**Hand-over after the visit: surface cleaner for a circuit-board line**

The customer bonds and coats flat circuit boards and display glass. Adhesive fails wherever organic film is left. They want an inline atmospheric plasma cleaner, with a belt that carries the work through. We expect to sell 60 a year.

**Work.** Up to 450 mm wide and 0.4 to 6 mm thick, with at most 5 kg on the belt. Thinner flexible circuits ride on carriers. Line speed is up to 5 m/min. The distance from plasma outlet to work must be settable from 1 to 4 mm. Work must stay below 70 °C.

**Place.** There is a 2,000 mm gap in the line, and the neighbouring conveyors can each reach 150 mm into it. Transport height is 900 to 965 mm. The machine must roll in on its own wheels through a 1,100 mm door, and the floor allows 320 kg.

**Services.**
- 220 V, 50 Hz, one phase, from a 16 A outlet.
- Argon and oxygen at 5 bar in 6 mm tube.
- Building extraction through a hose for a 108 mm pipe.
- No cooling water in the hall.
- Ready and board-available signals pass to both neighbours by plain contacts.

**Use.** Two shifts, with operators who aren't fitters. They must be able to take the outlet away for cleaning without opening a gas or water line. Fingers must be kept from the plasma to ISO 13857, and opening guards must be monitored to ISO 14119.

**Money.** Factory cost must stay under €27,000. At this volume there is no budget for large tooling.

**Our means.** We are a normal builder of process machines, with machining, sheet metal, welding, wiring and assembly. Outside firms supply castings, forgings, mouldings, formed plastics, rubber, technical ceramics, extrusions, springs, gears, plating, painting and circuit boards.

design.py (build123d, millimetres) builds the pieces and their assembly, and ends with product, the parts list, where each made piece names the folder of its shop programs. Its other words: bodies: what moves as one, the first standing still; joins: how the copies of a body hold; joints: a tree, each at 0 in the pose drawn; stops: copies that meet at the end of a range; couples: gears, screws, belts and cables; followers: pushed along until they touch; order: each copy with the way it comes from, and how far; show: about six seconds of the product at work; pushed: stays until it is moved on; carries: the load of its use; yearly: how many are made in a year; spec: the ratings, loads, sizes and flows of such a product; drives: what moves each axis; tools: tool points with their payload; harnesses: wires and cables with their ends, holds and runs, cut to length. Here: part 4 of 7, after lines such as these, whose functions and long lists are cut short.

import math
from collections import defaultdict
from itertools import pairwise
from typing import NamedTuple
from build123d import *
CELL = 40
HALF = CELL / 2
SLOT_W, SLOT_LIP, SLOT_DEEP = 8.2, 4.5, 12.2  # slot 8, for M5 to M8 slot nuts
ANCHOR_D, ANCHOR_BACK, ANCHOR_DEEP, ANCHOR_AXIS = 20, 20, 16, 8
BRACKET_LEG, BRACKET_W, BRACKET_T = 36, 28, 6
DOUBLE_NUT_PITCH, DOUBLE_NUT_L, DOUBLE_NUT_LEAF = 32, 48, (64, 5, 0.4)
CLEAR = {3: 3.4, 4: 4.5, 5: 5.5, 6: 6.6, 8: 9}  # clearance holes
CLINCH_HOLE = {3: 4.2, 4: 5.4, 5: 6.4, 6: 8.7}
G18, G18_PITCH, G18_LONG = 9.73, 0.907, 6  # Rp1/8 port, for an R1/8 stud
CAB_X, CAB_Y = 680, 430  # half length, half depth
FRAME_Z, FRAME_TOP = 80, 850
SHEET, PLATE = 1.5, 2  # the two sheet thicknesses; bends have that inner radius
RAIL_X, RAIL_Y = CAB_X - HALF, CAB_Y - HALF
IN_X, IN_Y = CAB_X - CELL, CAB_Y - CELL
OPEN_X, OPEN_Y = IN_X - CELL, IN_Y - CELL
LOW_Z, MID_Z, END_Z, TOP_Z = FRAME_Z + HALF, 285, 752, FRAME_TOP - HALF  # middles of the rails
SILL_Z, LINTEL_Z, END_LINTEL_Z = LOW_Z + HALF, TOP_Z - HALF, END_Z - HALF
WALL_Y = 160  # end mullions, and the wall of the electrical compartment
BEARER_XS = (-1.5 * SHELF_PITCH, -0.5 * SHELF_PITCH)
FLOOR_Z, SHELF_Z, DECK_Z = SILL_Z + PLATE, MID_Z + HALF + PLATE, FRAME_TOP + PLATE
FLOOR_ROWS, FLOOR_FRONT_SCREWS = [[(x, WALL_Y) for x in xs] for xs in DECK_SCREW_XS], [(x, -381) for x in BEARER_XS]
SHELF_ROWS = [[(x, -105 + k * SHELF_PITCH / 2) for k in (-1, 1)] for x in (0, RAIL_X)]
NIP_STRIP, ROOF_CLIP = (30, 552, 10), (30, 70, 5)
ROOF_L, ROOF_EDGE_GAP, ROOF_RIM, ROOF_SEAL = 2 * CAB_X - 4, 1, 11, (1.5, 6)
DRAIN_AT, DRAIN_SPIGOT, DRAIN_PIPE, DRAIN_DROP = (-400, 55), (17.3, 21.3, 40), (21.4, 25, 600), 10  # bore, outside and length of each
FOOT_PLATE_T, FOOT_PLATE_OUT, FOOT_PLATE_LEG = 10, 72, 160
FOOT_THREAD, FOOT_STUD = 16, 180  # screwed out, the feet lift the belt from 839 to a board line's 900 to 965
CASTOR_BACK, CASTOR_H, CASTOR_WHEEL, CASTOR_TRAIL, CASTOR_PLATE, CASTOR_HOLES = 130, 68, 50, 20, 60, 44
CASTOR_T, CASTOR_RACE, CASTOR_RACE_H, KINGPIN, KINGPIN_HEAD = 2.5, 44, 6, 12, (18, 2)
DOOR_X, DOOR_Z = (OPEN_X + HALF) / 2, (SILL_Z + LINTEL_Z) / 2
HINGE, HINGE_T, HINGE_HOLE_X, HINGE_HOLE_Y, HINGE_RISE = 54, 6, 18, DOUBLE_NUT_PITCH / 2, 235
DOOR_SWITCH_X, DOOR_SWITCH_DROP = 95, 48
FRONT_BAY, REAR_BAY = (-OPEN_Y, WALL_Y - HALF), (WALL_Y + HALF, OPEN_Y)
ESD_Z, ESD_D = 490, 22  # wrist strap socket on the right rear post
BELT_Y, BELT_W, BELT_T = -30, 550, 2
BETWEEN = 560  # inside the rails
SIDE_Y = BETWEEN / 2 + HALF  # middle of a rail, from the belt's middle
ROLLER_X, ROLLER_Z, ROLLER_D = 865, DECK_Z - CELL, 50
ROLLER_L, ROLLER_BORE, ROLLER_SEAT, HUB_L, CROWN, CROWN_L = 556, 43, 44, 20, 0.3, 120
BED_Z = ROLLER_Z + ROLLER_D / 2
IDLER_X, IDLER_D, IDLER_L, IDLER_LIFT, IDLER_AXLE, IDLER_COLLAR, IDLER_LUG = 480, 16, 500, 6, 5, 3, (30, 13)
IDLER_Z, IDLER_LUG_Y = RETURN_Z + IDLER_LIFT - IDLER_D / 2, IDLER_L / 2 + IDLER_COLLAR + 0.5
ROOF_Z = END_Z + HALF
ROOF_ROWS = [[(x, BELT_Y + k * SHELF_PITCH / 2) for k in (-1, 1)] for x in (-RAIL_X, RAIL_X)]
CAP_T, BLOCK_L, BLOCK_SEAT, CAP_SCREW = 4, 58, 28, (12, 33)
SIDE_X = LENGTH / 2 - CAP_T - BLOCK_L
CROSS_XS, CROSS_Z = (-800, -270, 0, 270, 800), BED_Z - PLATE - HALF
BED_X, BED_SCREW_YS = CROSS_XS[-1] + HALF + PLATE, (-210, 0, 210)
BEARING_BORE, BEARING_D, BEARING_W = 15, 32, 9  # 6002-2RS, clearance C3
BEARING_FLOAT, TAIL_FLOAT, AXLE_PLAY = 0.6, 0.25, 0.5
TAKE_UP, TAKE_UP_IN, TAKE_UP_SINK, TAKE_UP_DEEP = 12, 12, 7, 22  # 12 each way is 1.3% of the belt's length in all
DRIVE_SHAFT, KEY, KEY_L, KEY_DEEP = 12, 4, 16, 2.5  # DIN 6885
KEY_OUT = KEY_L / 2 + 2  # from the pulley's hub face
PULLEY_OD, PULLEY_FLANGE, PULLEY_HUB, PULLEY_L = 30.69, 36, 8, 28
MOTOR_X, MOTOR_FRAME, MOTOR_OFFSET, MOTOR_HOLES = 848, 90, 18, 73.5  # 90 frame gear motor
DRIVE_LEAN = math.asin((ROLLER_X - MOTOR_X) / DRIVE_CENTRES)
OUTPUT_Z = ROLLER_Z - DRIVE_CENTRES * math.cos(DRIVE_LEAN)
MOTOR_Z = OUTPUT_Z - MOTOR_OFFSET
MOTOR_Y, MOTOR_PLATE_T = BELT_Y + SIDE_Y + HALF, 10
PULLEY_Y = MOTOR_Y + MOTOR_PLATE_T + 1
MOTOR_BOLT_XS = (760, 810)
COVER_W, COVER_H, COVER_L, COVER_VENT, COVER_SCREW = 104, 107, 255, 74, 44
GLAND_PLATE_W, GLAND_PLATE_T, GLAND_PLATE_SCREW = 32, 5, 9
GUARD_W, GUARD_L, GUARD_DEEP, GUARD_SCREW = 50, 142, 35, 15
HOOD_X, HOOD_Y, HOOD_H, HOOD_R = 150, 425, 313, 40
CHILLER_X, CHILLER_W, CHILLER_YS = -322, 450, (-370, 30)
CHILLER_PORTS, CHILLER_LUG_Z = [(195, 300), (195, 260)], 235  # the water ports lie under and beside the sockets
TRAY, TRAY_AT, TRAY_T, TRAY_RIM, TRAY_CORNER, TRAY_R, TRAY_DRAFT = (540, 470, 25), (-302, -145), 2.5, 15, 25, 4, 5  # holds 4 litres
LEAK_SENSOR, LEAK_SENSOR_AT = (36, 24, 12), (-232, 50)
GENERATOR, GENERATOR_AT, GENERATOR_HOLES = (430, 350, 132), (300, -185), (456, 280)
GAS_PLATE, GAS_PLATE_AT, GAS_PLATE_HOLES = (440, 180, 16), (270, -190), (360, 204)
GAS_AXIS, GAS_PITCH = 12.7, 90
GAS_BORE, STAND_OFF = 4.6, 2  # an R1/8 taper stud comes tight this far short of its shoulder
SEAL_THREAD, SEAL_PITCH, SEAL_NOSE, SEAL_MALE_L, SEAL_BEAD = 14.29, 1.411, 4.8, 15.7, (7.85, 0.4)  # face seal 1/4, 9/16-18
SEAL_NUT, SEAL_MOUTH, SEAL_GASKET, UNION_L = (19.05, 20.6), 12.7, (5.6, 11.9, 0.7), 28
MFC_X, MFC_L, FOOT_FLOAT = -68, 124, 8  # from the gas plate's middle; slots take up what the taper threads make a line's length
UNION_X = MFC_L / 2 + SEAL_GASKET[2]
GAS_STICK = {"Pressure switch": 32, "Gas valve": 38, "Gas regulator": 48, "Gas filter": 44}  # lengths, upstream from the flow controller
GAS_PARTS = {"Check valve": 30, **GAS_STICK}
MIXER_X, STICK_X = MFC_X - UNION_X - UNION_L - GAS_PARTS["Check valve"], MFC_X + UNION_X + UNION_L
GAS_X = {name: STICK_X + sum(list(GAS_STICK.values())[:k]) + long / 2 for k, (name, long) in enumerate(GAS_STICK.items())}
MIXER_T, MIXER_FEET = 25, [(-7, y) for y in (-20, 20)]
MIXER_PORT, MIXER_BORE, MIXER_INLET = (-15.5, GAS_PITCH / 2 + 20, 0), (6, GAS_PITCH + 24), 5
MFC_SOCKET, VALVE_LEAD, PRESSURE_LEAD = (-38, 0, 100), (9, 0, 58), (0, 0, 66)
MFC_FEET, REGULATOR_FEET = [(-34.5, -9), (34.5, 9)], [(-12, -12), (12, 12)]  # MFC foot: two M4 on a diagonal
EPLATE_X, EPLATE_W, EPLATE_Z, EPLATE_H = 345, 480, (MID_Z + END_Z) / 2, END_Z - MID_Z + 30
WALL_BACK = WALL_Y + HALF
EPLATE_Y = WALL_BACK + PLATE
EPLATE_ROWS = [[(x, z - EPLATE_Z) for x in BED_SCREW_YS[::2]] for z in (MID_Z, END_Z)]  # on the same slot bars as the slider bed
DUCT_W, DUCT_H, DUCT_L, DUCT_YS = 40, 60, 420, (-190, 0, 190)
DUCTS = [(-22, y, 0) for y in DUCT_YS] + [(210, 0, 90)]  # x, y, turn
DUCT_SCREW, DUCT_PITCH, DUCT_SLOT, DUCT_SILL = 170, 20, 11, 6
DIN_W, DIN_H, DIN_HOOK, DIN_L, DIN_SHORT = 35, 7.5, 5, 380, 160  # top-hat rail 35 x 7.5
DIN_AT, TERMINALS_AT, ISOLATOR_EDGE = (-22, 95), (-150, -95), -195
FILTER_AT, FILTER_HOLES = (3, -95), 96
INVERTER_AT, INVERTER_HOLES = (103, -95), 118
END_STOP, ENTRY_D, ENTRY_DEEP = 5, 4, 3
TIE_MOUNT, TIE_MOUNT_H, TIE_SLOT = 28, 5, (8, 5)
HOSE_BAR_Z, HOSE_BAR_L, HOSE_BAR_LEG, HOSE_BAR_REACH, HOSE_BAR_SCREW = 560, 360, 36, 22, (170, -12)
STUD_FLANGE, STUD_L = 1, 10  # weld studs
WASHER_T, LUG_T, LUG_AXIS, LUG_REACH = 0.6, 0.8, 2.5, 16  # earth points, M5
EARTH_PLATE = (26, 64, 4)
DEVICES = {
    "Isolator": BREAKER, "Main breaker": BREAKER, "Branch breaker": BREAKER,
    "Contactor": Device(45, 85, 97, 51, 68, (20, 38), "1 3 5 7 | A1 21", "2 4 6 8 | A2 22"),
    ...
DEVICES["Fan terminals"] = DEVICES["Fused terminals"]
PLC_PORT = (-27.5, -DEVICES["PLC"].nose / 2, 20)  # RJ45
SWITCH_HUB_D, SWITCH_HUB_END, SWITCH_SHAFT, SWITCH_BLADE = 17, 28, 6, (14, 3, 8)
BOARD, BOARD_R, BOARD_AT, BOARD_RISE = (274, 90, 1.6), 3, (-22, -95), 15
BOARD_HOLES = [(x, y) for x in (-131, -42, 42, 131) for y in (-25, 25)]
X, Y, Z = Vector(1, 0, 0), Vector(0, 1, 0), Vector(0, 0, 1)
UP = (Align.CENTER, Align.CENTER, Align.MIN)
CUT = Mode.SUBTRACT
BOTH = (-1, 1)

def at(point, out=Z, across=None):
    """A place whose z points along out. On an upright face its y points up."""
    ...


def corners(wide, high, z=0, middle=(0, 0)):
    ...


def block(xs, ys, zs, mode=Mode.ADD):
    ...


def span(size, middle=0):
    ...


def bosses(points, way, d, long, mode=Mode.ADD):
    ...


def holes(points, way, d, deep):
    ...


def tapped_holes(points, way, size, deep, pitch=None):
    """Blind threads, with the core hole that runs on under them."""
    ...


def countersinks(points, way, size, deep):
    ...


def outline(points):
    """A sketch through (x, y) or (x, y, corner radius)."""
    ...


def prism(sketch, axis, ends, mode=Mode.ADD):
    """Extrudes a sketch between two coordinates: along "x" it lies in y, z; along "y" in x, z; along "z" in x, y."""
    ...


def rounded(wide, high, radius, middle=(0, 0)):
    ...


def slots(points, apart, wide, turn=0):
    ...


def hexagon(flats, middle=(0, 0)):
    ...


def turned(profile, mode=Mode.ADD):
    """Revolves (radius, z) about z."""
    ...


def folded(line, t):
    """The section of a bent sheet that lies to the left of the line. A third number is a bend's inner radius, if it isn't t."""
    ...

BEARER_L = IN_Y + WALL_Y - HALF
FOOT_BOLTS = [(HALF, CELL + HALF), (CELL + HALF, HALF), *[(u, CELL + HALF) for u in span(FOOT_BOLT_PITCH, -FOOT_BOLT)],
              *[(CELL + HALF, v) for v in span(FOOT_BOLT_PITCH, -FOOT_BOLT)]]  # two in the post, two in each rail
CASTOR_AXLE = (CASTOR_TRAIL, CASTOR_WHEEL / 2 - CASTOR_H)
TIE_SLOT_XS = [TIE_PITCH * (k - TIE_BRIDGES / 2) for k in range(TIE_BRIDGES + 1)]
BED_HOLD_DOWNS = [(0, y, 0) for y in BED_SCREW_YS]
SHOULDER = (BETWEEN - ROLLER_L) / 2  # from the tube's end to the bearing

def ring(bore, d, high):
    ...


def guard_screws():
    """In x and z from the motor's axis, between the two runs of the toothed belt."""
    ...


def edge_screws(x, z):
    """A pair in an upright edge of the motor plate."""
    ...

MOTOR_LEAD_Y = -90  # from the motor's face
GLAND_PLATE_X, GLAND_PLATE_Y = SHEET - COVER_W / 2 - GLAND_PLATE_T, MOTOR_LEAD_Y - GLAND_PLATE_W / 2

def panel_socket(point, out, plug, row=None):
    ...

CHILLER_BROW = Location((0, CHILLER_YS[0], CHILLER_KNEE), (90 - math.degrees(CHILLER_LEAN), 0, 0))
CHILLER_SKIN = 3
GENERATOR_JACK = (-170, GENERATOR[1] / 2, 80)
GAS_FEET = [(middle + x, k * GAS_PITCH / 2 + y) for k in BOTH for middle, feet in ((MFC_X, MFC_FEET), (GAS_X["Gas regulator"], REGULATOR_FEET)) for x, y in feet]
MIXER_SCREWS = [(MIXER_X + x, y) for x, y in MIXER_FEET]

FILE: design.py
def gas_ends(name):
    """The taper-threaded ends by which the parts of a line screw into each other: place, way out, and whether it is a stud. Gas flows toward -x."""
    studs = () if name == "Pressure switch" else (-1,)
    return [(Vector(i * GAS_PARTS[name] / 2, 0, GAS_AXIS), i * X, i in studs) for i in BOTH]


def gas_ports(name):
    long, ends = GAS_PARTS[name], gas_ends(name)
    prism(hexagon(14, (0, GAS_AXIS)), "x", [(end - out * STAND_OFF * stud).X for end, out, stud in ends])
    for end, out, stud in ends:
        if stud:
            bosses([end - out * STAND_OFF], out, G18, STAND_OFF + G18_LONG)
        else:
            holes([end], -out, G18, G18_LONG + 2)
    holes([(long, 0, GAS_AXIS)], -X, GAS_BORE, 2 * long)


def seal_face(d):
    """The profile of a face seal's tip, from its axis out to this diameter; the bead's crest is z = 0."""
    r, proud = SEAL_BEAD[0] / 2, SEAL_BEAD[1]
    return [(0, proud), (r - 0.7, proud), (r - 0.2, 0), (r + 0.2, 0), (r + 0.7, proud), (d / 2, proud)]


def make_union_gland():
    """Screws into the check valve or the pressure switch; its loose nut draws it against a flow controller, and nothing else has to turn."""
    shoulder, tip = UNION_L - STAND_OFF, UNION_L + G18_LONG
    with BuildPart() as gland:
        turned([*seal_face(11.4), (5.7, 3), (6.325, 3), (6.325, SEAL_NOSE), (4.45, SEAL_NOSE), (4.45, shoulder), (G18 / 2, shoulder), (G18 / 2, tip), (0, tip)])
        prism(hexagon(14), "z", (shoulder - 5, shoulder))
        Hole(GAS_BORE / 2)
    return gland.part


def make_union_nut():
    flats, long = SEAL_NUT
    with BuildPart() as nut:
        prism(hexagon(flats), "z", (-SEAL_MOUTH, long - SEAL_MOUTH))
        holes([(0, 0, -SEAL_MOUTH)], Z, SEAL_THREAD, SEAL_MOUTH + SEAL_NOSE)
        Hole(4.55)
    return nut.part


def make_union_gasket():
    return ring(*SEAL_GASKET)


def make_gas_filter():
    with BuildPart() as can:
        bosses([(-16, 0, GAS_AXIS)], X, 22, 32)
        gas_ports("Gas filter")
    return can.part


def make_gas_regulator():
    with BuildPart() as body:
        prism(rounded(40, 40, 5), "z", (0, 42))
        turned([(0, 42), (17, 42), (13, 62), (15, 62), (15, 88, 3), (0, 88)])
        bosses([(0, -20, 24)], -Y, 40, 20)  # gauge
        holes([(0, -40, 24)], Y, 36, 2)
        holes(REGULATOR_FEET, Z, 4, 8)
        gas_ports("Gas regulator")
    return body.part


def make_pressure_switch():
    with BuildPart() as body:
        Box(26, 22, 2 * GAS_AXIS, align=UP)
        Cylinder(7, 36, align=UP)
        prism(rounded(30, 30, 3), "z", (36, 66))
        gas_ports("Pressure switch")
    return body.part


def make_gas_valve():
    with BuildPart() as body:
        Box(30, 24, 2 * GAS_AXIS, align=UP)
        Cylinder(5, 64, align=UP)
        prism(rounded(28, 30, 4), "z", (28, 58))  # coil
        gas_ports("Gas valve")
    return body.part


def make_flow_controller():
    with BuildPart() as male:
        turned([*seal_face(12.2), (6.1, SEAL_NOSE), (SEAL_THREAD / 2, SEAL_NOSE), (SEAL_THREAD / 2, SEAL_MALE_L), (0, SEAL_MALE_L)])
        prism(hexagon(15.9), "z", (SEAL_MALE_L, 24))
    with BuildPart() as body:
        Box(80, 28.5, 2 * GAS_AXIS, align=UP)
        prism(rounded(76, 27, 2), "z", (2 * GAS_AXIS, 128))
        panel_socket(MFC_SOCKET, -X, "D-sub 9", Z)
        holes(MFC_FEET, Z, 4, 7)
        with Locations(*[at((i * MFC_L / 2, 0, GAS_AXIS), -i * X) for i in BOTH]):
            add(male.part)
        holes([(MFC_L / 2, 0, GAS_AXIS)], -X, GAS_BORE, MFC_L)
    return body.part


def make_check_valve():
    with BuildPart() as body:
        bosses([(-7, 0, GAS_AXIS)], X, 18, 14)
        gas_ports("Check valve")
    return body.part


def make_mixing_block():
    """Both lines enter at x = 0."""
    inlets = [(0, y, 0) for y in span(GAS_PITCH)]
    with BuildPart() as body:
        block((-MIXER_T, 0), span(2 * MIXER_PORT[1]), span(2 * GAS_AXIS))
        tapped_holes([(x, y, -GAS_AXIS) for x, y in MIXER_FEET], Z, 4, 7.5)
        holes([MIXER_PORT], -Y, *MIXER_BORE)
        holes(inlets, -X, MIXER_INLET, -MIXER_PORT[0])
        for ports, way in (([MIXER_PORT], -Y), (inlets, -X)):
            tapped_holes(ports, way, G18, G18_LONG + 2, G18_PITCH)
    return body.part


# ---------------------------------------------------------------- electrical plates

DUCT_SCREWS = [(x, y + k * DUCT_SCREW) if turn else (x + k * DUCT_SCREW, y) for x, y, turn in DUCTS for k in BOTH]
DIN_SCREWS, TERMINAL_SCREWS = ([(x + k * (long / 2 - 8), y) for k in BOTH] for (x, y), long in ((DIN_AT, DIN_L), (TERMINALS_AT, DIN_SHORT)))
UNIT_SCREWS = [(x, y + k * apart / 2) for (x, y), apart in ((FILTER_AT, FILTER_HOLES), (INVERTER_AT, INVERTER_HOLES)) for k in BOTH]
POWER_BAR_SCREW, CONTROL_BAR_SCREW = ([(i * (EPLATE_X - HOSE_BAR_SCREW[0]), HOSE_BAR_Z + HOSE_BAR_SCREW[1] - EPLATE_Z)] for i in (1, -1))

BOARD_POSTS = [(BOARD_AT[0] + x, BOARD_AT[1] + y) for x, y in BOARD_HOLES]
PLATE_NUTS = {  # the clinch nuts of each size
    "Power plate": {4: DUCT_SCREWS + DIN_SCREWS + TERMINAL_SCREWS + UNIT_SCREWS},
    "Control plate": {4: DUCT_SCREWS + DIN_SCREWS, 3: BOARD_POSTS},
}


def electrical_plate(nuts, bar_screw):
    with BuildPart() as plate:
        prism(rounded(EPLATE_W, EPLATE_H, 5), "z", (-PLATE, 0))
        holes(sum(EPLATE_ROWS, []), -Z, CLEAR[5], PLATE)
        holes(bar_screw, -Z, CLEAR[4], PLATE)
        for d, points in nuts.items():
            holes(points, -Z, CLINCH_HOLE[d], PLATE)
    return plate.part


def make_power_plate():
    return electrical_plate(PLATE_NUTS["Power plate"], POWER_BAR_SCREW)


def make_control_plate():
    return electrical_plate(PLATE_NUTS["Control plate"], CONTROL_BAR_SCREW)


HOSE_BAR_SCREWS = [(i * HOSE_BAR_SCREW[0], -PLATE, HOSE_BAR_SCREW[1]) for i in BOTH]


def make_hose_bar():
    """Spans the gap between the two plates; the hoses and cables that pass from the front to the rear lie on it and are tied to its bridges."""
    with BuildPart() as comb:
        prism(folded([(0, -HOSE_BAR_LEG), (0, 0), (-HOSE_BAR_LEG, 0)], PLATE), "x", span(HOSE_BAR_L))
        prism(slots([(x, -HOSE_BAR_REACH) for x in TIE_SLOT_XS if abs(x) < EPLATE_X - EPLATE_W / 2], *TIE_SLOT, 90), "z", (-PLATE, 0), CUT)
        holes(HOSE_BAR_SCREWS, Y, CLINCH_HOLE[4], PLATE)
    return comb.part


def make_interface_board():
    with BuildPart() as board:
        prism(rounded(*BOARD[:2], BOARD_R), "z", (0, BOARD[2]))
        holes(BOARD_HOLES, Z, 3.2, BOARD[2])
    return board.part


def make_wiring_duct(junctions=()):
    """junctions: where its fingers are broken out for another duct."""
    with BuildPart() as duct:
        Box(DUCT_L, DUCT_W, DUCT_H, align=UP)
        block(span(DUCT_L), span(DUCT_W - 3), (PLATE, DUCT_H), CUT)
        with Locations((0, 0, DUCT_SILL)):
            with GridLocations(DUCT_PITCH, 0, DUCT_L // DUCT_PITCH, 1):
                Box(DUCT_SLOT, DUCT_W, DUCT_H, align=UP, mode=CUT)
        for x in junctions:
            block(span(DUCT_PITCH + DUCT_SLOT, x), span(DUCT_W), (DUCT_SILL, DUCT_H), CUT)
        holes([(k * DUCT_SCREW, 0) for k in BOTH], Z, CLEAR[4], PLATE)
    return duct.part


def make_duct_cover():
    with BuildPart() as cover:
        block(span(DUCT_L), span(DUCT_W), (DUCT_H, DUCT_H + 1.5))
        for k in BOTH:
            block(span(DUCT_L), (k * (DUCT_W / 2 - 1.5), k * (DUCT_W / 2 - 2.7)), (DUCT_H - 4, DUCT_H))
    return cover.part


def make_din_rail(long):
    side = [(13.5, 0), (13.5, DIN_H - 1), (DIN_W / 2, DIN_H - 1), (DIN_W / 2, DIN_H), (12.5, DIN_H), (12.5, 1)]
    with BuildPart() as rail:
        prism(outline(side + [(-y, z) for y, z in side[::-1]]), "x", span(long))
        holes([(k * (long / 2 - 8), 0) for k in BOTH], Z, CLEAR[4], 1)
    return rail.part


def entries(device):
    """The mouth of each terminal."""
    return {name: Vector((k + 0.5) * device.wide / len(names) - device.wide / 2, side * device.high / 2, z)
            for side, row in ((1, device.above), (-1, device.below)) for tier, z in zip(row.split("|"), device.tiers) for names in [tier.split()]
            for k, name in enumerate(names) if name != "."}


def terminal_case(device, foot=0):
    """A stepped case; the wires enter above and below, under screws in the shoulders."""
    block(span(device.wide), span(device.high), (-foot, device.shoulder))
    block(span(device.wide), span(device.nose), (0, device.deep))
    for side in BOTH:
        mouths = [p for p in entries(device).values() if p.Y * side > 0]
        holes(mouths, -side * Y, ENTRY_D, ENTRY_DEEP)
        if device.nose < device.high:
            holes([(p.X, side * (device.high + device.nose) / 4, device.shoulder) for p in mouths if p.Z == device.tiers[0]], -Z, 3.6, 3)


def rail_hooks(wide):
    """Clips on a 35 rail, whose face is z = 0."""
    block(span(wide), span(DIN_W - 1.2), (-DIN_HOOK, 0), CUT)
    block(span(wide), span(DIN_W), (-1, 0), CUT)


def rail_device(name):
    device = DEVICES[name]
    terminal_case(device, DIN_HOOK)
    rail_hooks(device.wide)
    return device.deep


def make_isolator():
    with BuildPart() as case:
        front = rail_device("Isolator")
        turned([(0, front), (5.1, front), (5.1, front - 4), (8.1, front - 4), (8.1, front - 30), (0, front - 30)], CUT)
    return case.part


def make_isolator_shaft():
    """The isolator's rotor and its square extension, whose blade enters the knob on the door."""
    wide, thick, engaged = SWITCH_BLADE
    front, hub = DEVICES["Isolator"].deep, CAB_Y - SWITCH_HUB_END - EPLATE_Y - DIN_H
    with BuildPart() as shaft:
        turned([(0, front + 6), (5, front + 6), (5, front - 4.1), (8, front - 4.1), (8, front - 29.9), (0, front - 29.9)])
        block(span(SWITCH_SHAFT), span(SWITCH_SHAFT), (front, hub - 4))
        prism(rounded(wide, engaged + 4, 3, (0, hub + engaged / 2 - 2)), "y", span(thick))
    return shaft.part


def make_breaker():
    with BuildPart() as case:
        front = rail_device("Branch breaker")
        bosses([(-15, 0, front - 4)], X, 16, 30)
        prism(outline([(-1, front), (5, front), (11, front + 9, 1), (7, front + 11, 1)]), "x", span(30))  # toggle
    return case.part


def make_contactor():
    with BuildPart() as case:
        front = rail_device("Contactor")
        block(span(22), span(9), (front - 3, front), CUT)  # shows the armature
    return case.part


def make_power_supply():
    with BuildPart() as case:
        front = rail_device("Power supply")
        holes([(-26, 14, front), (-16, 14, front)], -Z, 4, 1.5)  # lamp and trimmer
    return case.part


def make_safety_relay():
    with BuildPart() as case:
        front = rail_device("Safety relay")
        holes([(-5, y, front) for y in range(-12, 13, 8)], -Z, 3, 1)  # lamps
    return case.part


def make_plc():
    with BuildPart() as case:
        front = rail_device("PLC")
        block(span(38), span(36), (front - 1, front), CUT)  # cover of the option slot
        block((-DEVICES["PLC"].wide / 2, PLC_PORT[0] + 9), (-DEVICES["PLC"].high / 2, PLC_PORT[1]), (4, front), CUT)  # bay for the plug
        panel_socket(PLC_PORT, -Y, "RJ45")
    return case.part


def make_analogue_module():
    with BuildPart() as case:
        front = rail_device("Analogue module")
        holes([(x, 18, front) for x in range(-15, 16, 6)], -Z, 2.5, 1)  # lamps
    return case.part


def terminal_set(name):
    front, device = rail_device(name), DEVICES[name]
    count = len(device.above.split())
    with Locations((0, 0, front)):
        with GridLocations(device.wide / count, 0, count - 1, 1):
            Box(0.5, device.high, 2, mode=CUT)


def make_mains_terminals():
    with BuildPart() as row:
        terminal_set("Mains terminals")
    return row.part


def make_earth_terminals():
    with BuildPart() as row:
        terminal_set("Earth terminals")
    return row.part


def make_fused_terminals():
    """The first terminal is an electronic fuse; bridges join it to each +, and the second to each -."""
    device = DEVICES["Fused terminals"]
    with BuildPart() as row:
        terminal_set("Fused terminals")
        prism(rounded(device.nose + 8, 18, 3, (0, device.deep + 8)), "x", span(4.6, entries(device)["F"].X))
    return row.part


def make_end_stop():
    with BuildPart() as stop:
        prism(outline([(-22, -DIN_HOOK), (22, -DIN_HOOK), (22, 16), (12, 28), (-12, 28), (-22, 16)]), "x", span(END_STOP))
        rail_hooks(END_STOP)
    return stop.part


def flanged_unit(name, apart):
    device = DEVICES[name]
    terminal_case(device)
    prism(rounded(device.wide, apart + 12, 3), "z", (0, PLATE))
    holes([(0, y) for y in span(apart)], Z, CLEAR[4], PLATE)
    return device.deep


def make_mains_filter():
    with BuildPart() as can:
        flanged_unit("Mains filter", FILTER_HOLES)
    return can.part


def make_inverter():
    with BuildPart() as case:
        front = flanged_unit("Inverter", INVERTER_HOLES)
        block(span(44), (16, 38), (front - 1.5, front), CUT)  # display
        bosses([(0, -8, front)], Z, 20, 6)
    return case.part


EARTH_PLATE_SCREWS = [(0, y, EARTH_PLATE[2]) for y in span(DOUBLE_NUT_PITCH)]


def make_earth_plate():
    """Carries an earth stud over a slot of the frame; the slot nut's teeth make the contact."""
    wide, high, thick = EARTH_PLATE
    with BuildPart() as plate:
        prism(rounded(wide, high, 3), "z", (0, thick))
        countersinks(EARTH_PLATE_SCREWS, -Z, 5, thick)
    return plate.part


def make_toothed_washer():
    """Bites through paint and anodising."""
    with BuildPart() as washer:
        add(ring(5.3, 10, WASHER_T))
        with PolarLocations(5, 8):
            Box(2, 1.2, 2 * WASHER_T, mode=CUT)
    return washer.part


def make_ring_lug():
    """The wire leaves along x."""
    with BuildPart() as lug:
        Cylinder(4.5, LUG_T, align=UP)
        block((0, 8), span(4.4), (0, LUG_T))
        bosses([(7, 0, LUG_AXIS)], X, 2 * LUG_AXIS, LUG_REACH - 7)
        holes([(LUG_REACH, 0, LUG_AXIS)], -X, 3.7, 4)
        Hole(2.65)
    return lug.part


# ---------------------------------------------------------------- places and order of assembly
# Set screws, and the screws and nuts of the motor, the fans and the latch cams, go in with medium threadlocker.
# The 1/8 studs are R tapers (ISO 7-1), drawn plain; they seal in the thread, with PTFE tape that is fit for oxygen.
# Each function below places the copies of one module and gives its steps.

places = defaultdict(list)
bars = {}  # slotted members: the starts of their cells, their way, their length and the nuts in their slots
joins = []


def put(piece, spots):
    spots, before = [spots] if isinstance(spots, Location) else list(spots), len(places[piece])
    places[piece] += spots
    return [f"{piece}-{before + k + 1}" for k in range(len(spots))]


def last(piece):
    return f"{piece}-{len(places[piece])}"


def place_of(copy):
    piece, _, number = copy.rpartition("-")
    return places[piece][int(number) - 1]


def step(names, way=None, travel=80, **words):
    return {"put": names, **({} if way is None else {"from": way, "travel": travel}), **words}


def fit(piece, spots, way=None, travel=80, to=None, **words):
    """One step. to: the piece whose latest copy these are joined to, and how."""
    host = to and last(to[0])
    names = put(piece, spots)
    if to:
        joins.extend([name, host, to[1]] for name in names)
    return step(names, way, travel, **words)


def unit(pieces, spot, way=None, travel=80):
    return step([put(piece, spot)[0] for piece in pieces], way, travel)


def screws(piece, points, out, travel=60, to=None, then=None):
    """then: a second move, out through an opening of the cabinet."""
    spots = [at(p, out) for p in points]
    return fit(piece, spots, out, travel, to) if then is None else fit(piece, spots, path=[out * travel, then])


def group(name, steps, way=None, travel=80):
    return [{"group": name, "steps": steps}, step(["@" + name], way, travel)]


def named(steps):
    return [name for s in steps for name in (named(s["steps"]) if "group" in s else s["put"]) if name[0] != "@"]


def on(place, points, z=0):
    return [(place * Location(Vector(p) + Z * z)).position for p in points]


def toward(place, way=Z):
    return on(place, [way])[0] - place.position


def bar(piece, start, way, up, long, cells=((0, 0),)):
    place = at(start, way, up.cross(way))
    name = put(piece, place)[0]
    bars[name] = (on(place, cells), way, long, [])
    return name


def nut_step(name):
    _, along, long, nuts = bars[name]
    return step(nuts, along, long + CELL)


def with_nuts(name, way=None, travel=80, more=()):
    """A slotted member goes in with its nuts already slid in from the end. more: further steps on the bench."""
    return group(name.lower().replace("-", " "), [step([name]), nut_step(name), *more], way, travel)


def member_under(point, out):
    """The slotted member that has a slot at this point of its face."""
    core = Vector(point) - out * HALF
    return next(name for name, (starts, way, long, _) in bars.items() for s in starts if (core - s).cross(way).length < 0.1 and 0 < (core - s).dot(way) < long)


def slot_nuts(size, points, out):
    for p in points:
        _, along, _, nuts = bars[member_under(p, out)]
        nuts += put(f"Slot nut M{size}", at(Vector(p) - out * SLOT_LIP, out, along))


def slot_screws(piece, points, out, grip, then=None):
    """Screws through grip mm into slot nuts under the given points of a member's face."""
    slot_nuts(piece.rpartition("M")[2][0], points, out)
    return screws(piece, [Vector(p) + out * grip for p in points], out, then=then)


def paired(points):
    return [points[k:k + 2] for k in range(0, len(points), 2)]


def row_place(row, out):
    first, final = Vector(row[0]), Vector(row[-1])
    return at((first + final) / 2 - out * SLOT_LIP, out, final - first)


def row_screws(piece, nut, rows, out, grip, then=None):
    """Like slot_screws, but the screws of each row share one slot bar or double nut."""
    for row in rows:
        bars[member_under(row[0], out)][3].extend(put(nut, row_place(row, out)))
    return screws(piece, [Vector(p) + out * grip for row in rows for p in row], out, then=then)


def anchor_joint(end, inward, up, travel=60):
    pocket = Vector(end) + up * HALF + inward * ANCHOR_BACK
    seat = pocket - up * ANCHOR_AXIS
    steps = [fit("Anchor", at(pocket, up, inward)), screws("Cap screw M8x30", [seat], inward),
             fit("Slot nut M8", at(seat - inward * (ANCHOR_BACK + SLOT_LIP), inward, -up), -inward, 30)]
    return group(f"anchor {len(places['Anchor'])}", steps, up, travel)


def core_screws(name):
    """A member with a button screw in each end of its core. The heads slide along the slots of its neighbours, and are tightened through holes in those."""
    (start,), way, long, _ = bars[name]
    return [screws("Button screw M8x25", [start + way * (long / 2 + k * (long / 2 + SLOT_LIP))], k * way) for k in BOTH]


def conveyor_corner(i, k):
    """Where a conveyor rail crosses the inner face of an upper end rail."""
    return Vector(i * IN_X, BELT_Y + k * SIDE_Y, END_Z + HALF)


def bracket_joint(i, k):
    corner, along = conveyor_corner(i, k), -i * X
    return [fit("Corner bracket", at(corner, -Z, along), path=[(along - Z).normalized() * 60]),
            slot_screws("Button screw M8x16", [corner + along * HALF], -Z, BRACKET_T), screws("Button screw M8x16", [corner - Z * HALF + along * BRACKET_T], along)]


def snap_strips(runs, out):
    """White strips in the slots of one face; each run is a start, a way and a length."""
    names = [put(f"Slot strip {long:g}", at(start, way, out.cross(way)))[0] for start, way, long in runs]
    joins.extend([name, member_under(Vector(start) + way * long / 2, out), "snap"] for name, (start, way, long) in zip(names, runs))
    return step(names, out, 20)


lugs = {}


def earth_point(name, point, out, way, welded_to=None, then=()):
    """A ring lug whose wire leaves along way: under a nut on a stud that is welded to a sheet, or under a screw and over a toothed washer."""
    seat, path = Vector(point) + out * (STUD_FLANGE if welded_to else WASHER_T), [out * 20, *then]
    steps = [fit("Earth stud" if welded_to else "Toothed washer", at(point, out), to=welded_to and (welded_to, "weld"), path=path),  # by capacitor discharge
             fit("Ring lug", at(seat, out, way), path=path), fit("Nut M5" if welded_to else "Button screw M5x12", at(seat + out * LUG_T, out), path=path)]
    lugs[name] = named(steps)[0 if welded_to else -1], last("Ring lug")
    return steps


def foot_steps(i, k):
    x, y, under = i * OPEN_X, k * OPEN_Y, FRAME_Z - FOOT_PLATE_T
    castor = at((x, y - k * CASTOR_BACK, under), Z, -i * X if k < 0 else -Y)
    axle = castor * at((CASTOR_AXLE[0], 0, CASTOR_AXLE[1]), Y)
    steps = [fit("Foot plate", at((x, y, FRAME_Z - FOOT_PLATE_T / 2), i * k * Z, i * X)),
             step(put("Castor plate", castor) + put("Castor fork", castor) + put("Castor wheel", axle), -Z),
             screws("Button screw M6x12", on(castor, corners(CASTOR_HOLES, CASTOR_HOLES, -CASTOR_T)), -Z, 90),
             *group(f"foot {len(places['Foot plate'])}", [fit("Levelling foot", Location((x, y, 0))), fit("Nut M16", at((x, y, under), -Z), Z, FOOT_STUD)],
                    -Z, FOOT_STUD)]
    bolts, name = [(x + i * u, y + k * v, FRAME_Z) for u, v in FOOT_BOLTS], f"castor {len(places['Castor plate'])}"
    joint(name + " swivel", "hinge", "frame", [last("Castor fork")], castor.position, Z)
    joint(name + " wheel", "hinge", name + " swivel", [last("Castor wheel")], axle.position, toward(axle))
    return [*group(f"corner plate {len(places['Foot plate'])}", steps, -Z, FOOT_STUD), screws("Cap screw M8x30", on(Location(), bolts[:2], -FOOT_PLATE_T), -Z),
            row_screws("Cap screw M8x20", "Foot slot bar", paired(bolts[2:]), -Z, FOOT_PLATE_T)]


def frame_steps():
    steps, ends = [], [(i, k) for i in BOTH for k in BOTH]
    wall_front, wall_rear = span(CELL, WALL_Y)

    def post(i, k):
        up = {(1, 1): Y, (-1, 1): -X, (-1, -1): -Y, (1, -1): X}[i, k]
        return with_nuts(bar("Corner post", (i * IN_X, k * IN_Y, FRAME_Z), Z, up, FRAME_TOP - FRAME_Z, ((-HALF, HALF), (HALF, -HALF))), i * X, 120)

    def long_rail(k, z, up, way):
        return with_nuts(bar("Long rail", (-OPEN_X, k * RAIL_Y, z), X, up, 2 * OPEN_X), way)

    def end_rails(z, up):
        """They slide on from the rear, over the heads of the inner rail's screws."""
        return [s for i in BOTH for s in with_nuts(bar("End rail", (i * RAIL_X, -OPEN_Y, z), Y, up, 2 * OPEN_Y), Y, OPEN_Y + wall_rear + CELL)]

    def inner_rail(z, way=None, travel=80):
        rail = bar("Inner rail", (-IN_X, WALL_Y, z), X, Z, 2 * IN_X)
        return with_nuts(rail, way, travel, core_screws(rail))

    def bearer(x, z, way):
        rail = bar("Bearer", (x, -IN_Y, z), Y, Z, BEARER_L)
        return with_nuts(rail, way, CAB_X - abs(x), core_screws(rail))

    for k in BOTH:
        side = long_rail(k, LOW_Z, -Z, None)
        if k < 0:
            side += [s for x in BEARER_XS[::-1] for s in bearer(x, LOW_Z, -X)] + inner_rail(LOW_Z, X, CAB_X)
        side += [s for i in BOTH for s in post(i, k) + anchor_joint((i * OPEN_X, k * RAIL_Y, LOW_Z), -i * X, -Z)]
        steps += side + end_rails(LOW_Z, -Z) if k < 0 else group("rear posts", side, Y)
        steps += [s for i in BOTH for s in anchor_joint((i * RAIL_X, k * OPEN_Y, LOW_Z), -k * Y, -Z)]
    steps += [s for i, k in ends for s in foot_steps(i, k)]
    floor = [fit("Floor", Location((0, 0, SILL_Z))), screws("Clinch nut M4", corners(*GAS_PLATE_HOLES, SILL_Z, GAS_PLATE_AT), -Z, 10, ("Floor", "press"))]
    steps += [*group("floor", floor, Z, 760), slot_screws("Button screw M5x12", on(Location(), FLOOR_FRONT_SCREWS, SILL_Z), Z, PLATE),
              row_screws("Button screw M5x12", "Deck slot bar", [on(Location(), row, SILL_Z) for row in FLOOR_ROWS], Z, PLATE)]
    uprights = [(0, k * RAIL_Y) for k in BOTH], [(i * RAIL_X, WALL_Y) for i in BOTH]
    doors = [bar("Door mullion", (*p, SILL_Z), Z, X, LINTEL_Z - SILL_Z) for p in uprights[0]]
    left, right = (bar("End mullion", (*p, SILL_Z), Z, Y, END_LINTEL_Z - SILL_Z) for p in uprights[1])
    steps += [step([*doors, left, right], Z), screws("Cap screw M8x45", on(Location(), uprights[0] + uprights[1], FRAME_Z + SLOT_DEEP), -Z)]
    steps += [*group("shelf rails", inner_rail(MID_Z) + bearer(0, MID_Z, X), Z, FRAME_TOP - MID_Z + CELL), nut_step(left)]
    steps += with_nuts(bar("Middle rail", (RAIL_X, -OPEN_Y, MID_Z), Y, Z, wall_front + OPEN_Y), X) + anchor_joint((RAIL_X, -OPEN_Y, MID_Z), Y, Z, 600)
    steps += [screws("Cap screw M8x45", [(RAIL_X, wall_rear - SLOT_DEEP, MID_Z)], Y)]
    shelf = Location((0, 0, MID_Z + HALF))
    steps += group("shelf", [fit("Shelf", shelf),
                             screws("Clinch nut M5", on(shelf, corners(*GENERATOR_HOLES, middle=GENERATOR_AT)), -Z, 10, ("Shelf", "press"))], Z, 580)
    steps += [row_screws("Button screw M5x12", "Shelf slot bar", [on(shelf, row) for row in SHELF_ROWS], Z, PLATE)]
    bracket_nuts = [fit("Slot nut M8", [at(conveyor_corner(i, k) + Vector(i * SLOT_LIP, 0, -HALF), -i * X) for i in BOTH], k * Y, 120) for k in BOTH]
    steps += group("upper rails", inner_rail(END_Z) + end_rails(END_Z, Z) + bracket_nuts, Z, 140)
    steps += [s for i, k in ends for s in anchor_joint((i * RAIL_X, k * OPEN_Y, END_Z), -k * Y, Z, 140)]
    steps += [screws("Cap screw M8x45", on(Location(), uprights[1], END_Z + HALF - SLOT_DEEP), Z)]
    steps += [s for k in BOTH for s in long_rail(k, TOP_Z, Z, Z)] + [s for i, k in ends for s in anchor_joint((i * OPEN_X, k * RAIL_Y, TOP_Z), -i * X, Z)]
    return steps + [screws("Cap screw M8x45", on(Location(), uprights[0], FRAME_TOP - SLOT_DEEP), Z)]


def trim_steps():
    steps, hinges = [], [z for k in BOTH for z in span(HINGE, DOOR_Z + k * HINGE_RISE)]

    def upright(x, y, breaks=()):
        zs = [FRAME_Z, *breaks, FRAME_TOP]
        return [((x, y, low), Z, high - low) for low, high in zip(zs[::2], zs[1::2])]

    for k in BOTH:
        y = k * CAB_Y
        runs = [((-OPEN_X, y, z), X, 2 * OPEN_X) for z in (LOW_Z, TOP_Z)] + [((0, y, SILL_Z), Z, LINTEL_Z - SILL_Z)]
        steps.append(snap_strips(runs + [run for i in BOTH for run in upright(i * (OPEN_X + HALF), y, hinges)], k * Y))
    for i in BOTH:
        x = i * CAB_X
        runs = [((x, -OPEN_Y, z), Y, 2 * OPEN_Y) for z in (LOW_Z, END_Z)] + [((x, WALL_Y, SILL_Z), Z, END_LINTEL_Z - SILL_Z)] + upright(x, -OPEN_Y - HALF)
        if i > 0:
            runs += [((x, -OPEN_Y, MID_Z), Y, FRONT_BAY[1] - FRONT_BAY[0])]
        steps.append(snap_strips(runs + upright(x, OPEN_Y + HALF, span(ESD_D, ESD_Z) if i > 0 else ()), i * X))
    socket = [(CAB_X, OPEN_Y + HALF, ESD_Z)]
    slot_nuts(5, socket, X)
    return steps + [screws("Earth socket", socket, X)]


CHILLER = Location((CHILLER_X, 0, 0))
GENERATOR_PLACE = Location((*GENERATOR_AT, SHELF_Z))
GAS = Location((*GAS_PLATE_AT, FLOOR_Z))
GAS_OUTLET = on(GAS, [(MIXER_X + MIXER_PORT[0], MIXER_PORT[1], GAS_PLATE[2] + GAS_AXIS)])[0]
GAS_FEEDS = on(GAS, [(STICK_X + sum(GAS_STICK.values()), k * GAS_PITCH / 2, GAS_PLATE[2] + GAS_AXIS) for k in BOTH])  # argon, oxygen
CHILLER_WATER = [CHILLER * at((x, CHILLER_YS[1], z), Y, X) for x, z in CHILLER_PORTS]
GENERATOR_PLUG = GENERATOR_PLACE * at(GENERATOR_JACK, Y, Z)


def gas_line_steps(gas, y):
    """The stick is screwed together on the bench, each part turned on until it stands upright; two union nuts then close the line."""
    base = GAS * Location((0, y, GAS_PLATE[2]))
    outlet, inlet = (base * at((MFC_X + i * UNION_X, 0, GAS_AXIS), i * X) for i in BOTH)
    gasket = Pos(Z=-SEAL_GASKET[2])
    steps = [fit("Check valve", base * Pos(X=MIXER_X + GAS_PARTS["Check valve"] / 2), X, 30), unit(["Union gland", "Union nut"], outlet, X, 30),
             fit("Union gasket", outlet * gasket, X, 30), fit(gas + " flow controller", base * Pos(X=MFC_X), X, 30), fit("Union gasket", inlet * gasket, X, 30)]
    stick = [unit(["Union gland", "Union nut"], inlet), *[fit(name, base * Pos(X=x), X, 30) for name, x in GAS_X.items()]]
    return steps + group(gas.lower() + " stick", stick, X, 30)


def supply_steps():
    front, rear = CHILLER_YS
    chiller = put("Chiller case", CHILLER) + put("Chiller front", CHILLER) + put("Chiller keypad", CHILLER * CHILLER_BROW * Location((0, 66, CHILLER_SKIN)))
    chiller += put("Chiller castor", map(Location, corners(CHILLER_W - 70, rear - front - 70, FLOOR_Z + TRAY_T, (CHILLER_X, (front + rear) / 2))))
    steps = [fit("Drip tray", Location((*TRAY_AT, FLOOR_Z)), to=("Floor", "rests"), path=[Z * 10, Y * -540]),
             fit("Chiller bracket", [Location((x, rear, CHILLER_LUG_Z)) for x in BEARER_XS], -Y),
             row_screws("Button screw M5x12", "Shelf slot bar", [[(x, WALL_Y - HALF, MID_Z) for x in BEARER_XS]], -Y, PLATE),
             step(chiller, path=[Z * TRAY[2], Y * -520]),
             screws("Button screw M5x12", [(x, rear + PLATE, CHILLER_LUG_Z) for x in BEARER_XS], Y), fit("Water elbow", CHILLER_WATER, Y),
             fit("Leak sensor", Location((*LEAK_SENSOR_AT, FLOOR_Z + TRAY_T)), to=("Drip tray", "rests"), path=[Z * 40, Y * 420])]
    lines = [fit("Mixing block", GAS * Location((MIXER_X, 0, GAS_PLATE[2] + GAS_AXIS))), screws("Gas fitting", [GAS_OUTLET], Y)]
    lines += gas_line_steps("Argon", -GAS_PITCH / 2) + gas_line_steps("Oxygen", GAS_PITCH / 2)
    lines += [screws("Gas fitting", GAS_FEEDS, X), fit("Gas plate", GAS, -Z),
              screws("Button screw M4x8", on(GAS, MIXER_SCREWS + GAS_FEET, GAS_PLATE[2] - PLATE), -Z)]
    steps += [*group("gas plate", lines, -Y, 400), screws("Button screw M4x6", on(GAS, corners(*GAS_PLATE_HOLES, PLATE)), Z)]
    return steps + [fit("RF generator", GENERATOR_PLACE, -Y, 480), screws("Button screw M5x8", on(GENERATOR_PLACE, corners(*GENERATOR_HOLES, PLATE)), Z, 150),
                    fit("N plug", GENERATOR_PLUG, Y)]


POWER, CONTROL = (at((i * EPLATE_X, EPLATE_Y, EPLATE_Z), Y) for i in (1, -1))
RAILS = [  # plate, rail, its middle, where its row of units starts, and their tags
    (POWER, "Device rail", DIN_AT, ISOLATOR_EDGE,
     {"Q1": "Isolator", "Q2": "Main breaker", "F1": "Branch breaker", "F2": "Branch breaker", "F3": "Branch breaker", "K1": "Contactor", "G1": "Power supply"}),
    (POWER, "Terminal rail", TERMINALS_AT, -220,
     {"XE": "Earth terminals", "X1": "Mains terminals", "X4": "Fan terminals", "X2": "Mains terminals", "X3": "Mains terminals"}),
    (CONTROL, "Device rail", DIN_AT, -172,
     {"K2": "Safety relay", "A1": "PLC", "A2": "Analogue module", "A3": "Analogue module", "X5": "Fused terminals", "XF": "Earth terminals"}),
]
tagged = {"Z1": "Mains filter-1", "T1": "Inverter-1"}


def rail_steps(place, rail, middle, start, units):
    def clip_on(piece, xs):
        return fit(piece, [place * Location((x, middle[1], DIN_H)) for x in xs], Y, 140, (rail, "snap"))

    steps, x = [fit(rail, place * Location(middle), Y),
                screws("Button screw M4x6", on(place, [p for p in DIN_SCREWS + TERMINAL_SCREWS if p[1] == middle[1]], 1), Y, 80)], start
    for tag, piece in units.items():
        steps.append(clip_on(piece, [x + DEVICES[piece].wide / 2]))
        tagged[tag], x = last(piece), x + DEVICES[piece].wide
        if piece == "Isolator":
            steps[-1]["put"] += put("Isolator shaft", place_of(tagged[tag]))
    return steps + [clip_on("End stop", (start - END_STOP / 2, x + END_STOP / 2))]


def duct_places(place):
    return [place * Location((x, y), turn) for x, y, turn in DUCTS]


def electrical_steps():
    steps = []
    for piece, place in (("Power plate", POWER), ("Control plate", CONTROL)):
        plate = [fit(piece, place)] + [screws(f"Clinch nut M{d}", on(place, points, -PLATE), -Y, 10, (piece, "press"))
                                       for d, points in PLATE_NUTS[piece].items()]
        plate += [fit("Wiring duct", duct_places(place)[:-1], Y), fit("Riser duct", duct_places(place)[-1], Y),
                  screws("Button screw M4x6", on(place, DUCT_SCREWS, PLATE), Y, 80)]
        plate += [s for rail in RAILS if rail[0] is place for s in rail_steps(*rail)]
        if place is POWER:
            plate += [fit("Mains filter", place * Location(FILTER_AT), Y, 140), fit("Inverter", place * Location(INVERTER_AT), Y, 140),
                      screws("Button screw M4x6", on(place, UNIT_SCREWS, PLATE), Y, 140)]
        else:
            plate += [screws("Standoff M3x15", on(place, BOARD_POSTS), Y), fit("Interface board", place * Location((*BOARD_AT, BOARD_RISE)), Y, 140),
                      screws("Button screw M3x6", on(place, BOARD_POSTS, BOARD_RISE + BOARD[2]), Y)]
        steps += [*group(piece.lower(), plate, Y, 300),
                  row_screws("Button screw M5x12", "Plate slot bar", [on(place, row, -PLATE) for row in EPLATE_ROWS], Y, PLATE)]
    hose_bar = Location((0, WALL_BACK, HOSE_BAR_Z))
    nuts = on(hose_bar, HOSE_BAR_SCREWS)
    steps += [{"group": "hose bar", "steps": [fit("Hose bar", hose_bar), screws("Clinch nut M4", nuts, -Y, 10, ("Hose bar", "press"))]},
              step(["@hose bar"], path=[Y * -60, Z * 340]), screws("Button screw M4x6", [p + Y * 2 * PLATE for p in nuts], Y, 140)]
    for k in BOTH:
        switches = [at((i * DOOR_SWITCH_X, k * IN_Y, TOP_Z), -k * Y) for i in BOTH]
        steps += [fit("Door switch", switches, -k * Y, 60),
                  row_screws("Button screw M5x12", "Double slot nut", [on(s, [(x, 0) for x in span(DOUBLE_NUT_PITCH)]) for s in switches], -k * Y, PLATE)]
    roof = Location((0, 0, ROOF_Z))
    tray = [fit("Roof", roof), fit("Drain spigot", roof * at(DRAIN_AT, -Z), -Z, to=("Roof", "weld")),  # TIG, all round
            fit("Idler lug", [roof * Location((i * IDLER_X, BELT_Y + k * IDLER_LUG_Y, SHEET), 90 - k * 90) for i in BOTH for k in BOTH], Z, to=("Roof", "weld")),
            fit("Drain pipe", roof * at((*DRAIN_AT, -DRAIN_DROP), -Z), -Z, to=("Drain spigot", "glue"))]  # polyurethane adhesive
    tray += [fit("Roof seal", roof * at((0, BELT_Y + k * (BETWEEN / 2 - ROOF_EDGE_GAP), ROOF_RIM - ROOF_SEAL[1] / 2), k * Y), k * Y, to=("Roof", "glue"))
             for k in BOTH]
    return steps + [*group("roof", tray, Z, 720), fit("Nip strip", [roof * Location((i * RAIL_X, BELT_Y, SHEET)) for i in BOTH], Z, 120),
                    row_screws("Sunk screw M5x20", "Shelf slot bar", [on(roof, row) for row in ROOF_ROWS], Z, SHEET + NIP_STRIP[2])]


bodies = {"frame": []}
joints = []
drives = []
stops = []


def joint(name, kind, parent, copies, where, axis, limits=None, **words):
    bodies[name] = copies
    for others in bodies.values():
        if others is not copies:
            others[:] = [c for c in others if c not in copies]
    joints.append({"name": name, "type": kind, "on": parent, "moves": name, "at": where, "axis": axis, **({"range": limits} if limits else {}), **words})


def bearing(place, way, shaft=None, housing=None):
    """Pressed on its shaft or into its housing, whichever turns; the other ring slides."""
    fitted = unit(["Bearing inner ring", "Bearing outer ring"], place, way, 100)
    joins.extend([race, seat, "press"] for race, seat in zip(fitted["put"], (shaft, housing)) if seat)
    return fitted


MOTOR = Location((MOTOR_X, MOTOR_Y, MOTOR_Z))


def idler_steps():
    steps = []
    for n, x in enumerate(span(2 * IDLER_X), 1):
        middle = at((x, BELT_Y, IDLER_Z), Y)
        steps.append(step(put("Idler axle", middle) + put("Idler tube", middle * Pos(Z=-IDLER_L / 2)), Z, 120))
        joins.extend([last("Idler axle"), f"Idler lug-{2 * n - k}", "rests"] for k in (0, 1))
        joint(f"idler {n}", "hinge", "frame", [last("Idler tube")], middle.position, Y)
    return steps


def motor_cover_steps():
    """It goes on once the motor is wired."""
    end, weld = MOTOR * at((0, -COVER_L, 0), -Y), ("Motor cover end", "weld")  # TIG
    cover = [fit("Motor cover end", MOTOR), fit("Motor duct", end * at((0, 0, -SHEET), -Z), X, 130, weld), fit("Motor cover", MOTOR, X, 130, weld),
             fit("Nip guard", MOTOR, Z, to=("Motor cover", "weld")), fit("Motor vent", end, -Y, to=("Motor cover end", "snap"))]
    return group("motor cover", cover, -Y, 280) + [screws("Button screw M4x8", on(MOTOR, edge_screws(i * COVER_W / 2, COVER_SCREW)), i * X) for i in BOTH]

def conveyor_steps():
    def side(k, way):
        return with_nuts(bar("Conveyor rail", (-SIDE_X, BELT_Y + k * SIDE_Y, ROLLER_Z), X, Z, 2 * SIDE_X, ((0, -HALF), (0, HALF))), way)

    def cross_bolts(k):
        return screws("Button screw M8x60", [(x, BELT_Y + k * (SIDE_Y + HALF), CROSS_Z) for x in CROSS_XS], k * Y, 80)

    def end(i, k):
        return at((i * SIDE_X, BELT_Y + k * BETWEEN / 2, ROLLER_Z), k * Y, i * X)

    def blocks(k):
        kinds = {-1: "Take-up block", 1: "Rear drive block" if k > 0 else "Front drive block"}
        return [s for i in BOTH for s in (fit(kinds[i], end(i, k), k * Y),
                                          screws("Cap screw M8x45", on(end(i, k), [(BLOCK_SEAT, n * HALF, HALF) for n in BOTH]), i * X, 90))]

    def tube_end(i, k, out=0):
        return at((i * ROLLER_X, BELT_Y + k * (ROLLER_L / 2 + out), ROLLER_Z), k * Y)

    drive = [fit("Roller tube", at((ROLLER_X, BELT_Y, ROLLER_Z), Y))]
    for k, journal in ((-1, "Front journal"), (1, "Drive journal")):
        drive += [fit(journal, tube_end(1, k), k * Y, to=("Roller tube", "press")), bearing(tube_end(1, k, SHOULDER), k * Y, journal + "-1")]
    middle = at((-ROLLER_X, BELT_Y, ROLLER_Z), Y)
    tail = [fit("Tail axle", middle)]
    for k in (1, -1):
        hub = [fit("Tail hub", tube_end(-1, k))]
        tail += group(f"tail hub {len(places['Tail hub'])}", hub + [bearing(tube_end(-1, k, -BEARING_W), k * Y, housing=last("Tail hub"))], k * Y)
        tail += [fit("Circlip", tube_end(-1, k, TAIL_FLOAT), k * Y)]
        joins.append([last("Tail hub"), "Roller tube-2", "press"])
        if k > 0:
            tail += [fit("Roller tube", middle, -Y, 620)]
    steps = side(1, None) + [fit("Cross member", [at((x, BELT_Y - BETWEEN / 2, CROSS_Z), Y) for x in CROSS_XS], -Y), cross_bolts(1),
                             fit("Slider bed", Location((0, BELT_Y, BED_Z)), Z)]
    for i in BOTH:
        spots = [Vector(i * (BED_X - PLATE), BELT_Y + y, CROSS_Z) for y in BED_SCREW_YS]
        steps += [fit("Plate slot bar", row_place(spots, i * X), -Y, BETWEEN), screws("Button screw M5x12", [p + X * i * PLATE for p in spots], i * X)]
    hold_downs = on(Location((0, BELT_Y, BED_Z)), BED_HOLD_DOWNS)
    steps += [fit("Bed slot bar", row_place([p - Z * PLATE for p in hold_downs], Z), -Y, BETWEEN), screws("Sunk screw M3x12", hold_downs, Z)]
    steps += blocks(1) + group("drive roller", drive, -Y, 120) + group("tail roller", tail, -Y)
    steps += [fit("Belt", Location((0, BELT_Y, ROLLER_Z)), -Y, 620), *side(-1, -Y), cross_bolts(-1), *blocks(-1)]
    steps += [screws("Cap screw M6x40", [on(end(-1, k), [(BLOCK_L - TAKE_UP_SINK, 0, TAKE_UP_IN)])[0] for k in BOTH], -X)]
    for i, piece in ((-1, "Take-up cap"), (1, "Drive cap")):
        caps = [end(i, k) * at((BLOCK_L, 0, 0), X, Y) for k in BOTH]
        steps += [fit(piece, caps, i * X),
                  screws("Sunk screw M4x12", [p for cap in caps for p in on(cap, [(n * CAP_SCREW[1], CAP_SCREW[0], CAP_T) for n in BOTH])], i * X)]

    back = MOTOR_Y + MOTOR_PLATE_T
    lean = Vector(math.sin(DRIVE_LEAN), 0, math.cos(DRIVE_LEAN))
    hubs = [at((MOTOR_X, PULLEY_Y, OUTPUT_Z), Y), at((ROLLER_X, PULLEY_Y, ROLLER_Z), Y)]
    loop = at((MOTOR_X, PULLEY_Y + (PULLEY_HUB + PULLEY_L) / 2, OUTPUT_Z), Y, lean)
    posts = on(MOTOR, [(x, MOTOR_PLATE_T, z) for x, z in guard_screws()])
    steps += [fit("Motor plate", MOTOR, Y),
              row_screws("Button screw M6x20", "Motor slot bar", [[(x, MOTOR_Y, z) for x in MOTOR_BOLT_XS] for z in span(CELL, ROLLER_Z)], Y, MOTOR_PLATE_T),
              step(put("Gear motor case", MOTOR) + put("Gear motor shaft", at((MOTOR_X, MOTOR_Y, OUTPUT_Z), Y)), -Y),
              screws("Button screw M6x20", [(x, back, z) for x, z, _ in corners(MOTOR_HOLES, MOTOR_HOLES, middle=(MOTOR_X, MOTOR_Z))], Y),
              fit("Key", [hub * at((DRIVE_SHAFT / 2 - KEY_DEEP, 0, KEY_OUT), X, Z) for hub in hubs], -X, 12),
              *group("belt drive", [fit("Pulley", hubs), fit("Toothed belt", loop, in_place="wound")], Y),  # laid round both before they go on
              screws("Set screw M4x6", [on(hub, [(-DRIVE_SHAFT / 2 - 6, 0, PULLEY_HUB / 2)])[0] for hub in hubs], X, 15),
              screws("Standoff M4x35", posts, Y), fit("Belt guard", at((posts[0] + posts[1]) / 2 + Y * (GUARD_DEEP + SHEET), Y, lean), Y),
              screws("Button screw M4x8", [p + Y * (GUARD_DEEP + SHEET) for p in posts], Y)]
    gland = [fit("Gland plate", MOTOR), screws("Motor gland", on(MOTOR, [(GLAND_PLATE_X, MOTOR_LEAD_Y, 0)]), -X)]
    steps += [*group("gland plate", gland, -X), screws("Button screw M4x12", on(MOTOR, edge_screws(GLAND_PLATE_X, GLAND_PLATE_SCREW)), -X),
              snap_strips([((-SIDE_X, BELT_Y - SIDE_Y - HALF, ROLLER_Z + k * HALF), X, 2 * SIDE_X) for k in BOTH], -Y),
              snap_strips([((i * HOOD_X, BELT_Y + k * SIDE_Y, DECK_Z), i * X, SIDE_X - HOOD_X) for i in BOTH for k in BOTH], Z)]
    steps = idler_steps() + group("conveyor", steps, Z, 260)
    steps += [s for i in BOTH for k in BOTH for s in bracket_joint(i, k)]
    clips = [(i * IDLER_X, BELT_Y - SIDE_Y, ROOF_Z) for i in BOTH]
    steps += [fit("Roof clip", map(Location, clips), path=[Z * -30, Y * -200]), slot_screws("Button screw M8x16", clips, -Z, ROOF_CLIP[2], Y * -160)]

    joint("motor", "hinge", "frame", ["Gear motor shaft-1", "Key-1", "Pulley-1", "Set screw M4x6-1"], (MOTOR_X, MOTOR_Y, OUTPUT_Z), Y)
    joint("drive roller", "hinge", "frame", [c for c in named(drive) if "outer" not in c] + ["Key-2", "Pulley-2", "Set screw M4x6-2"],
          (ROLLER_X, BELT_Y, ROLLER_Z), Y)
    joint("tail roller", "hinge", "frame", [c for c in named(tail) if c.startswith(("Roller tube", "Tail hub", "Bearing outer"))],
          (-ROLLER_X, BELT_Y, ROLLER_Z), Y)
    return steps
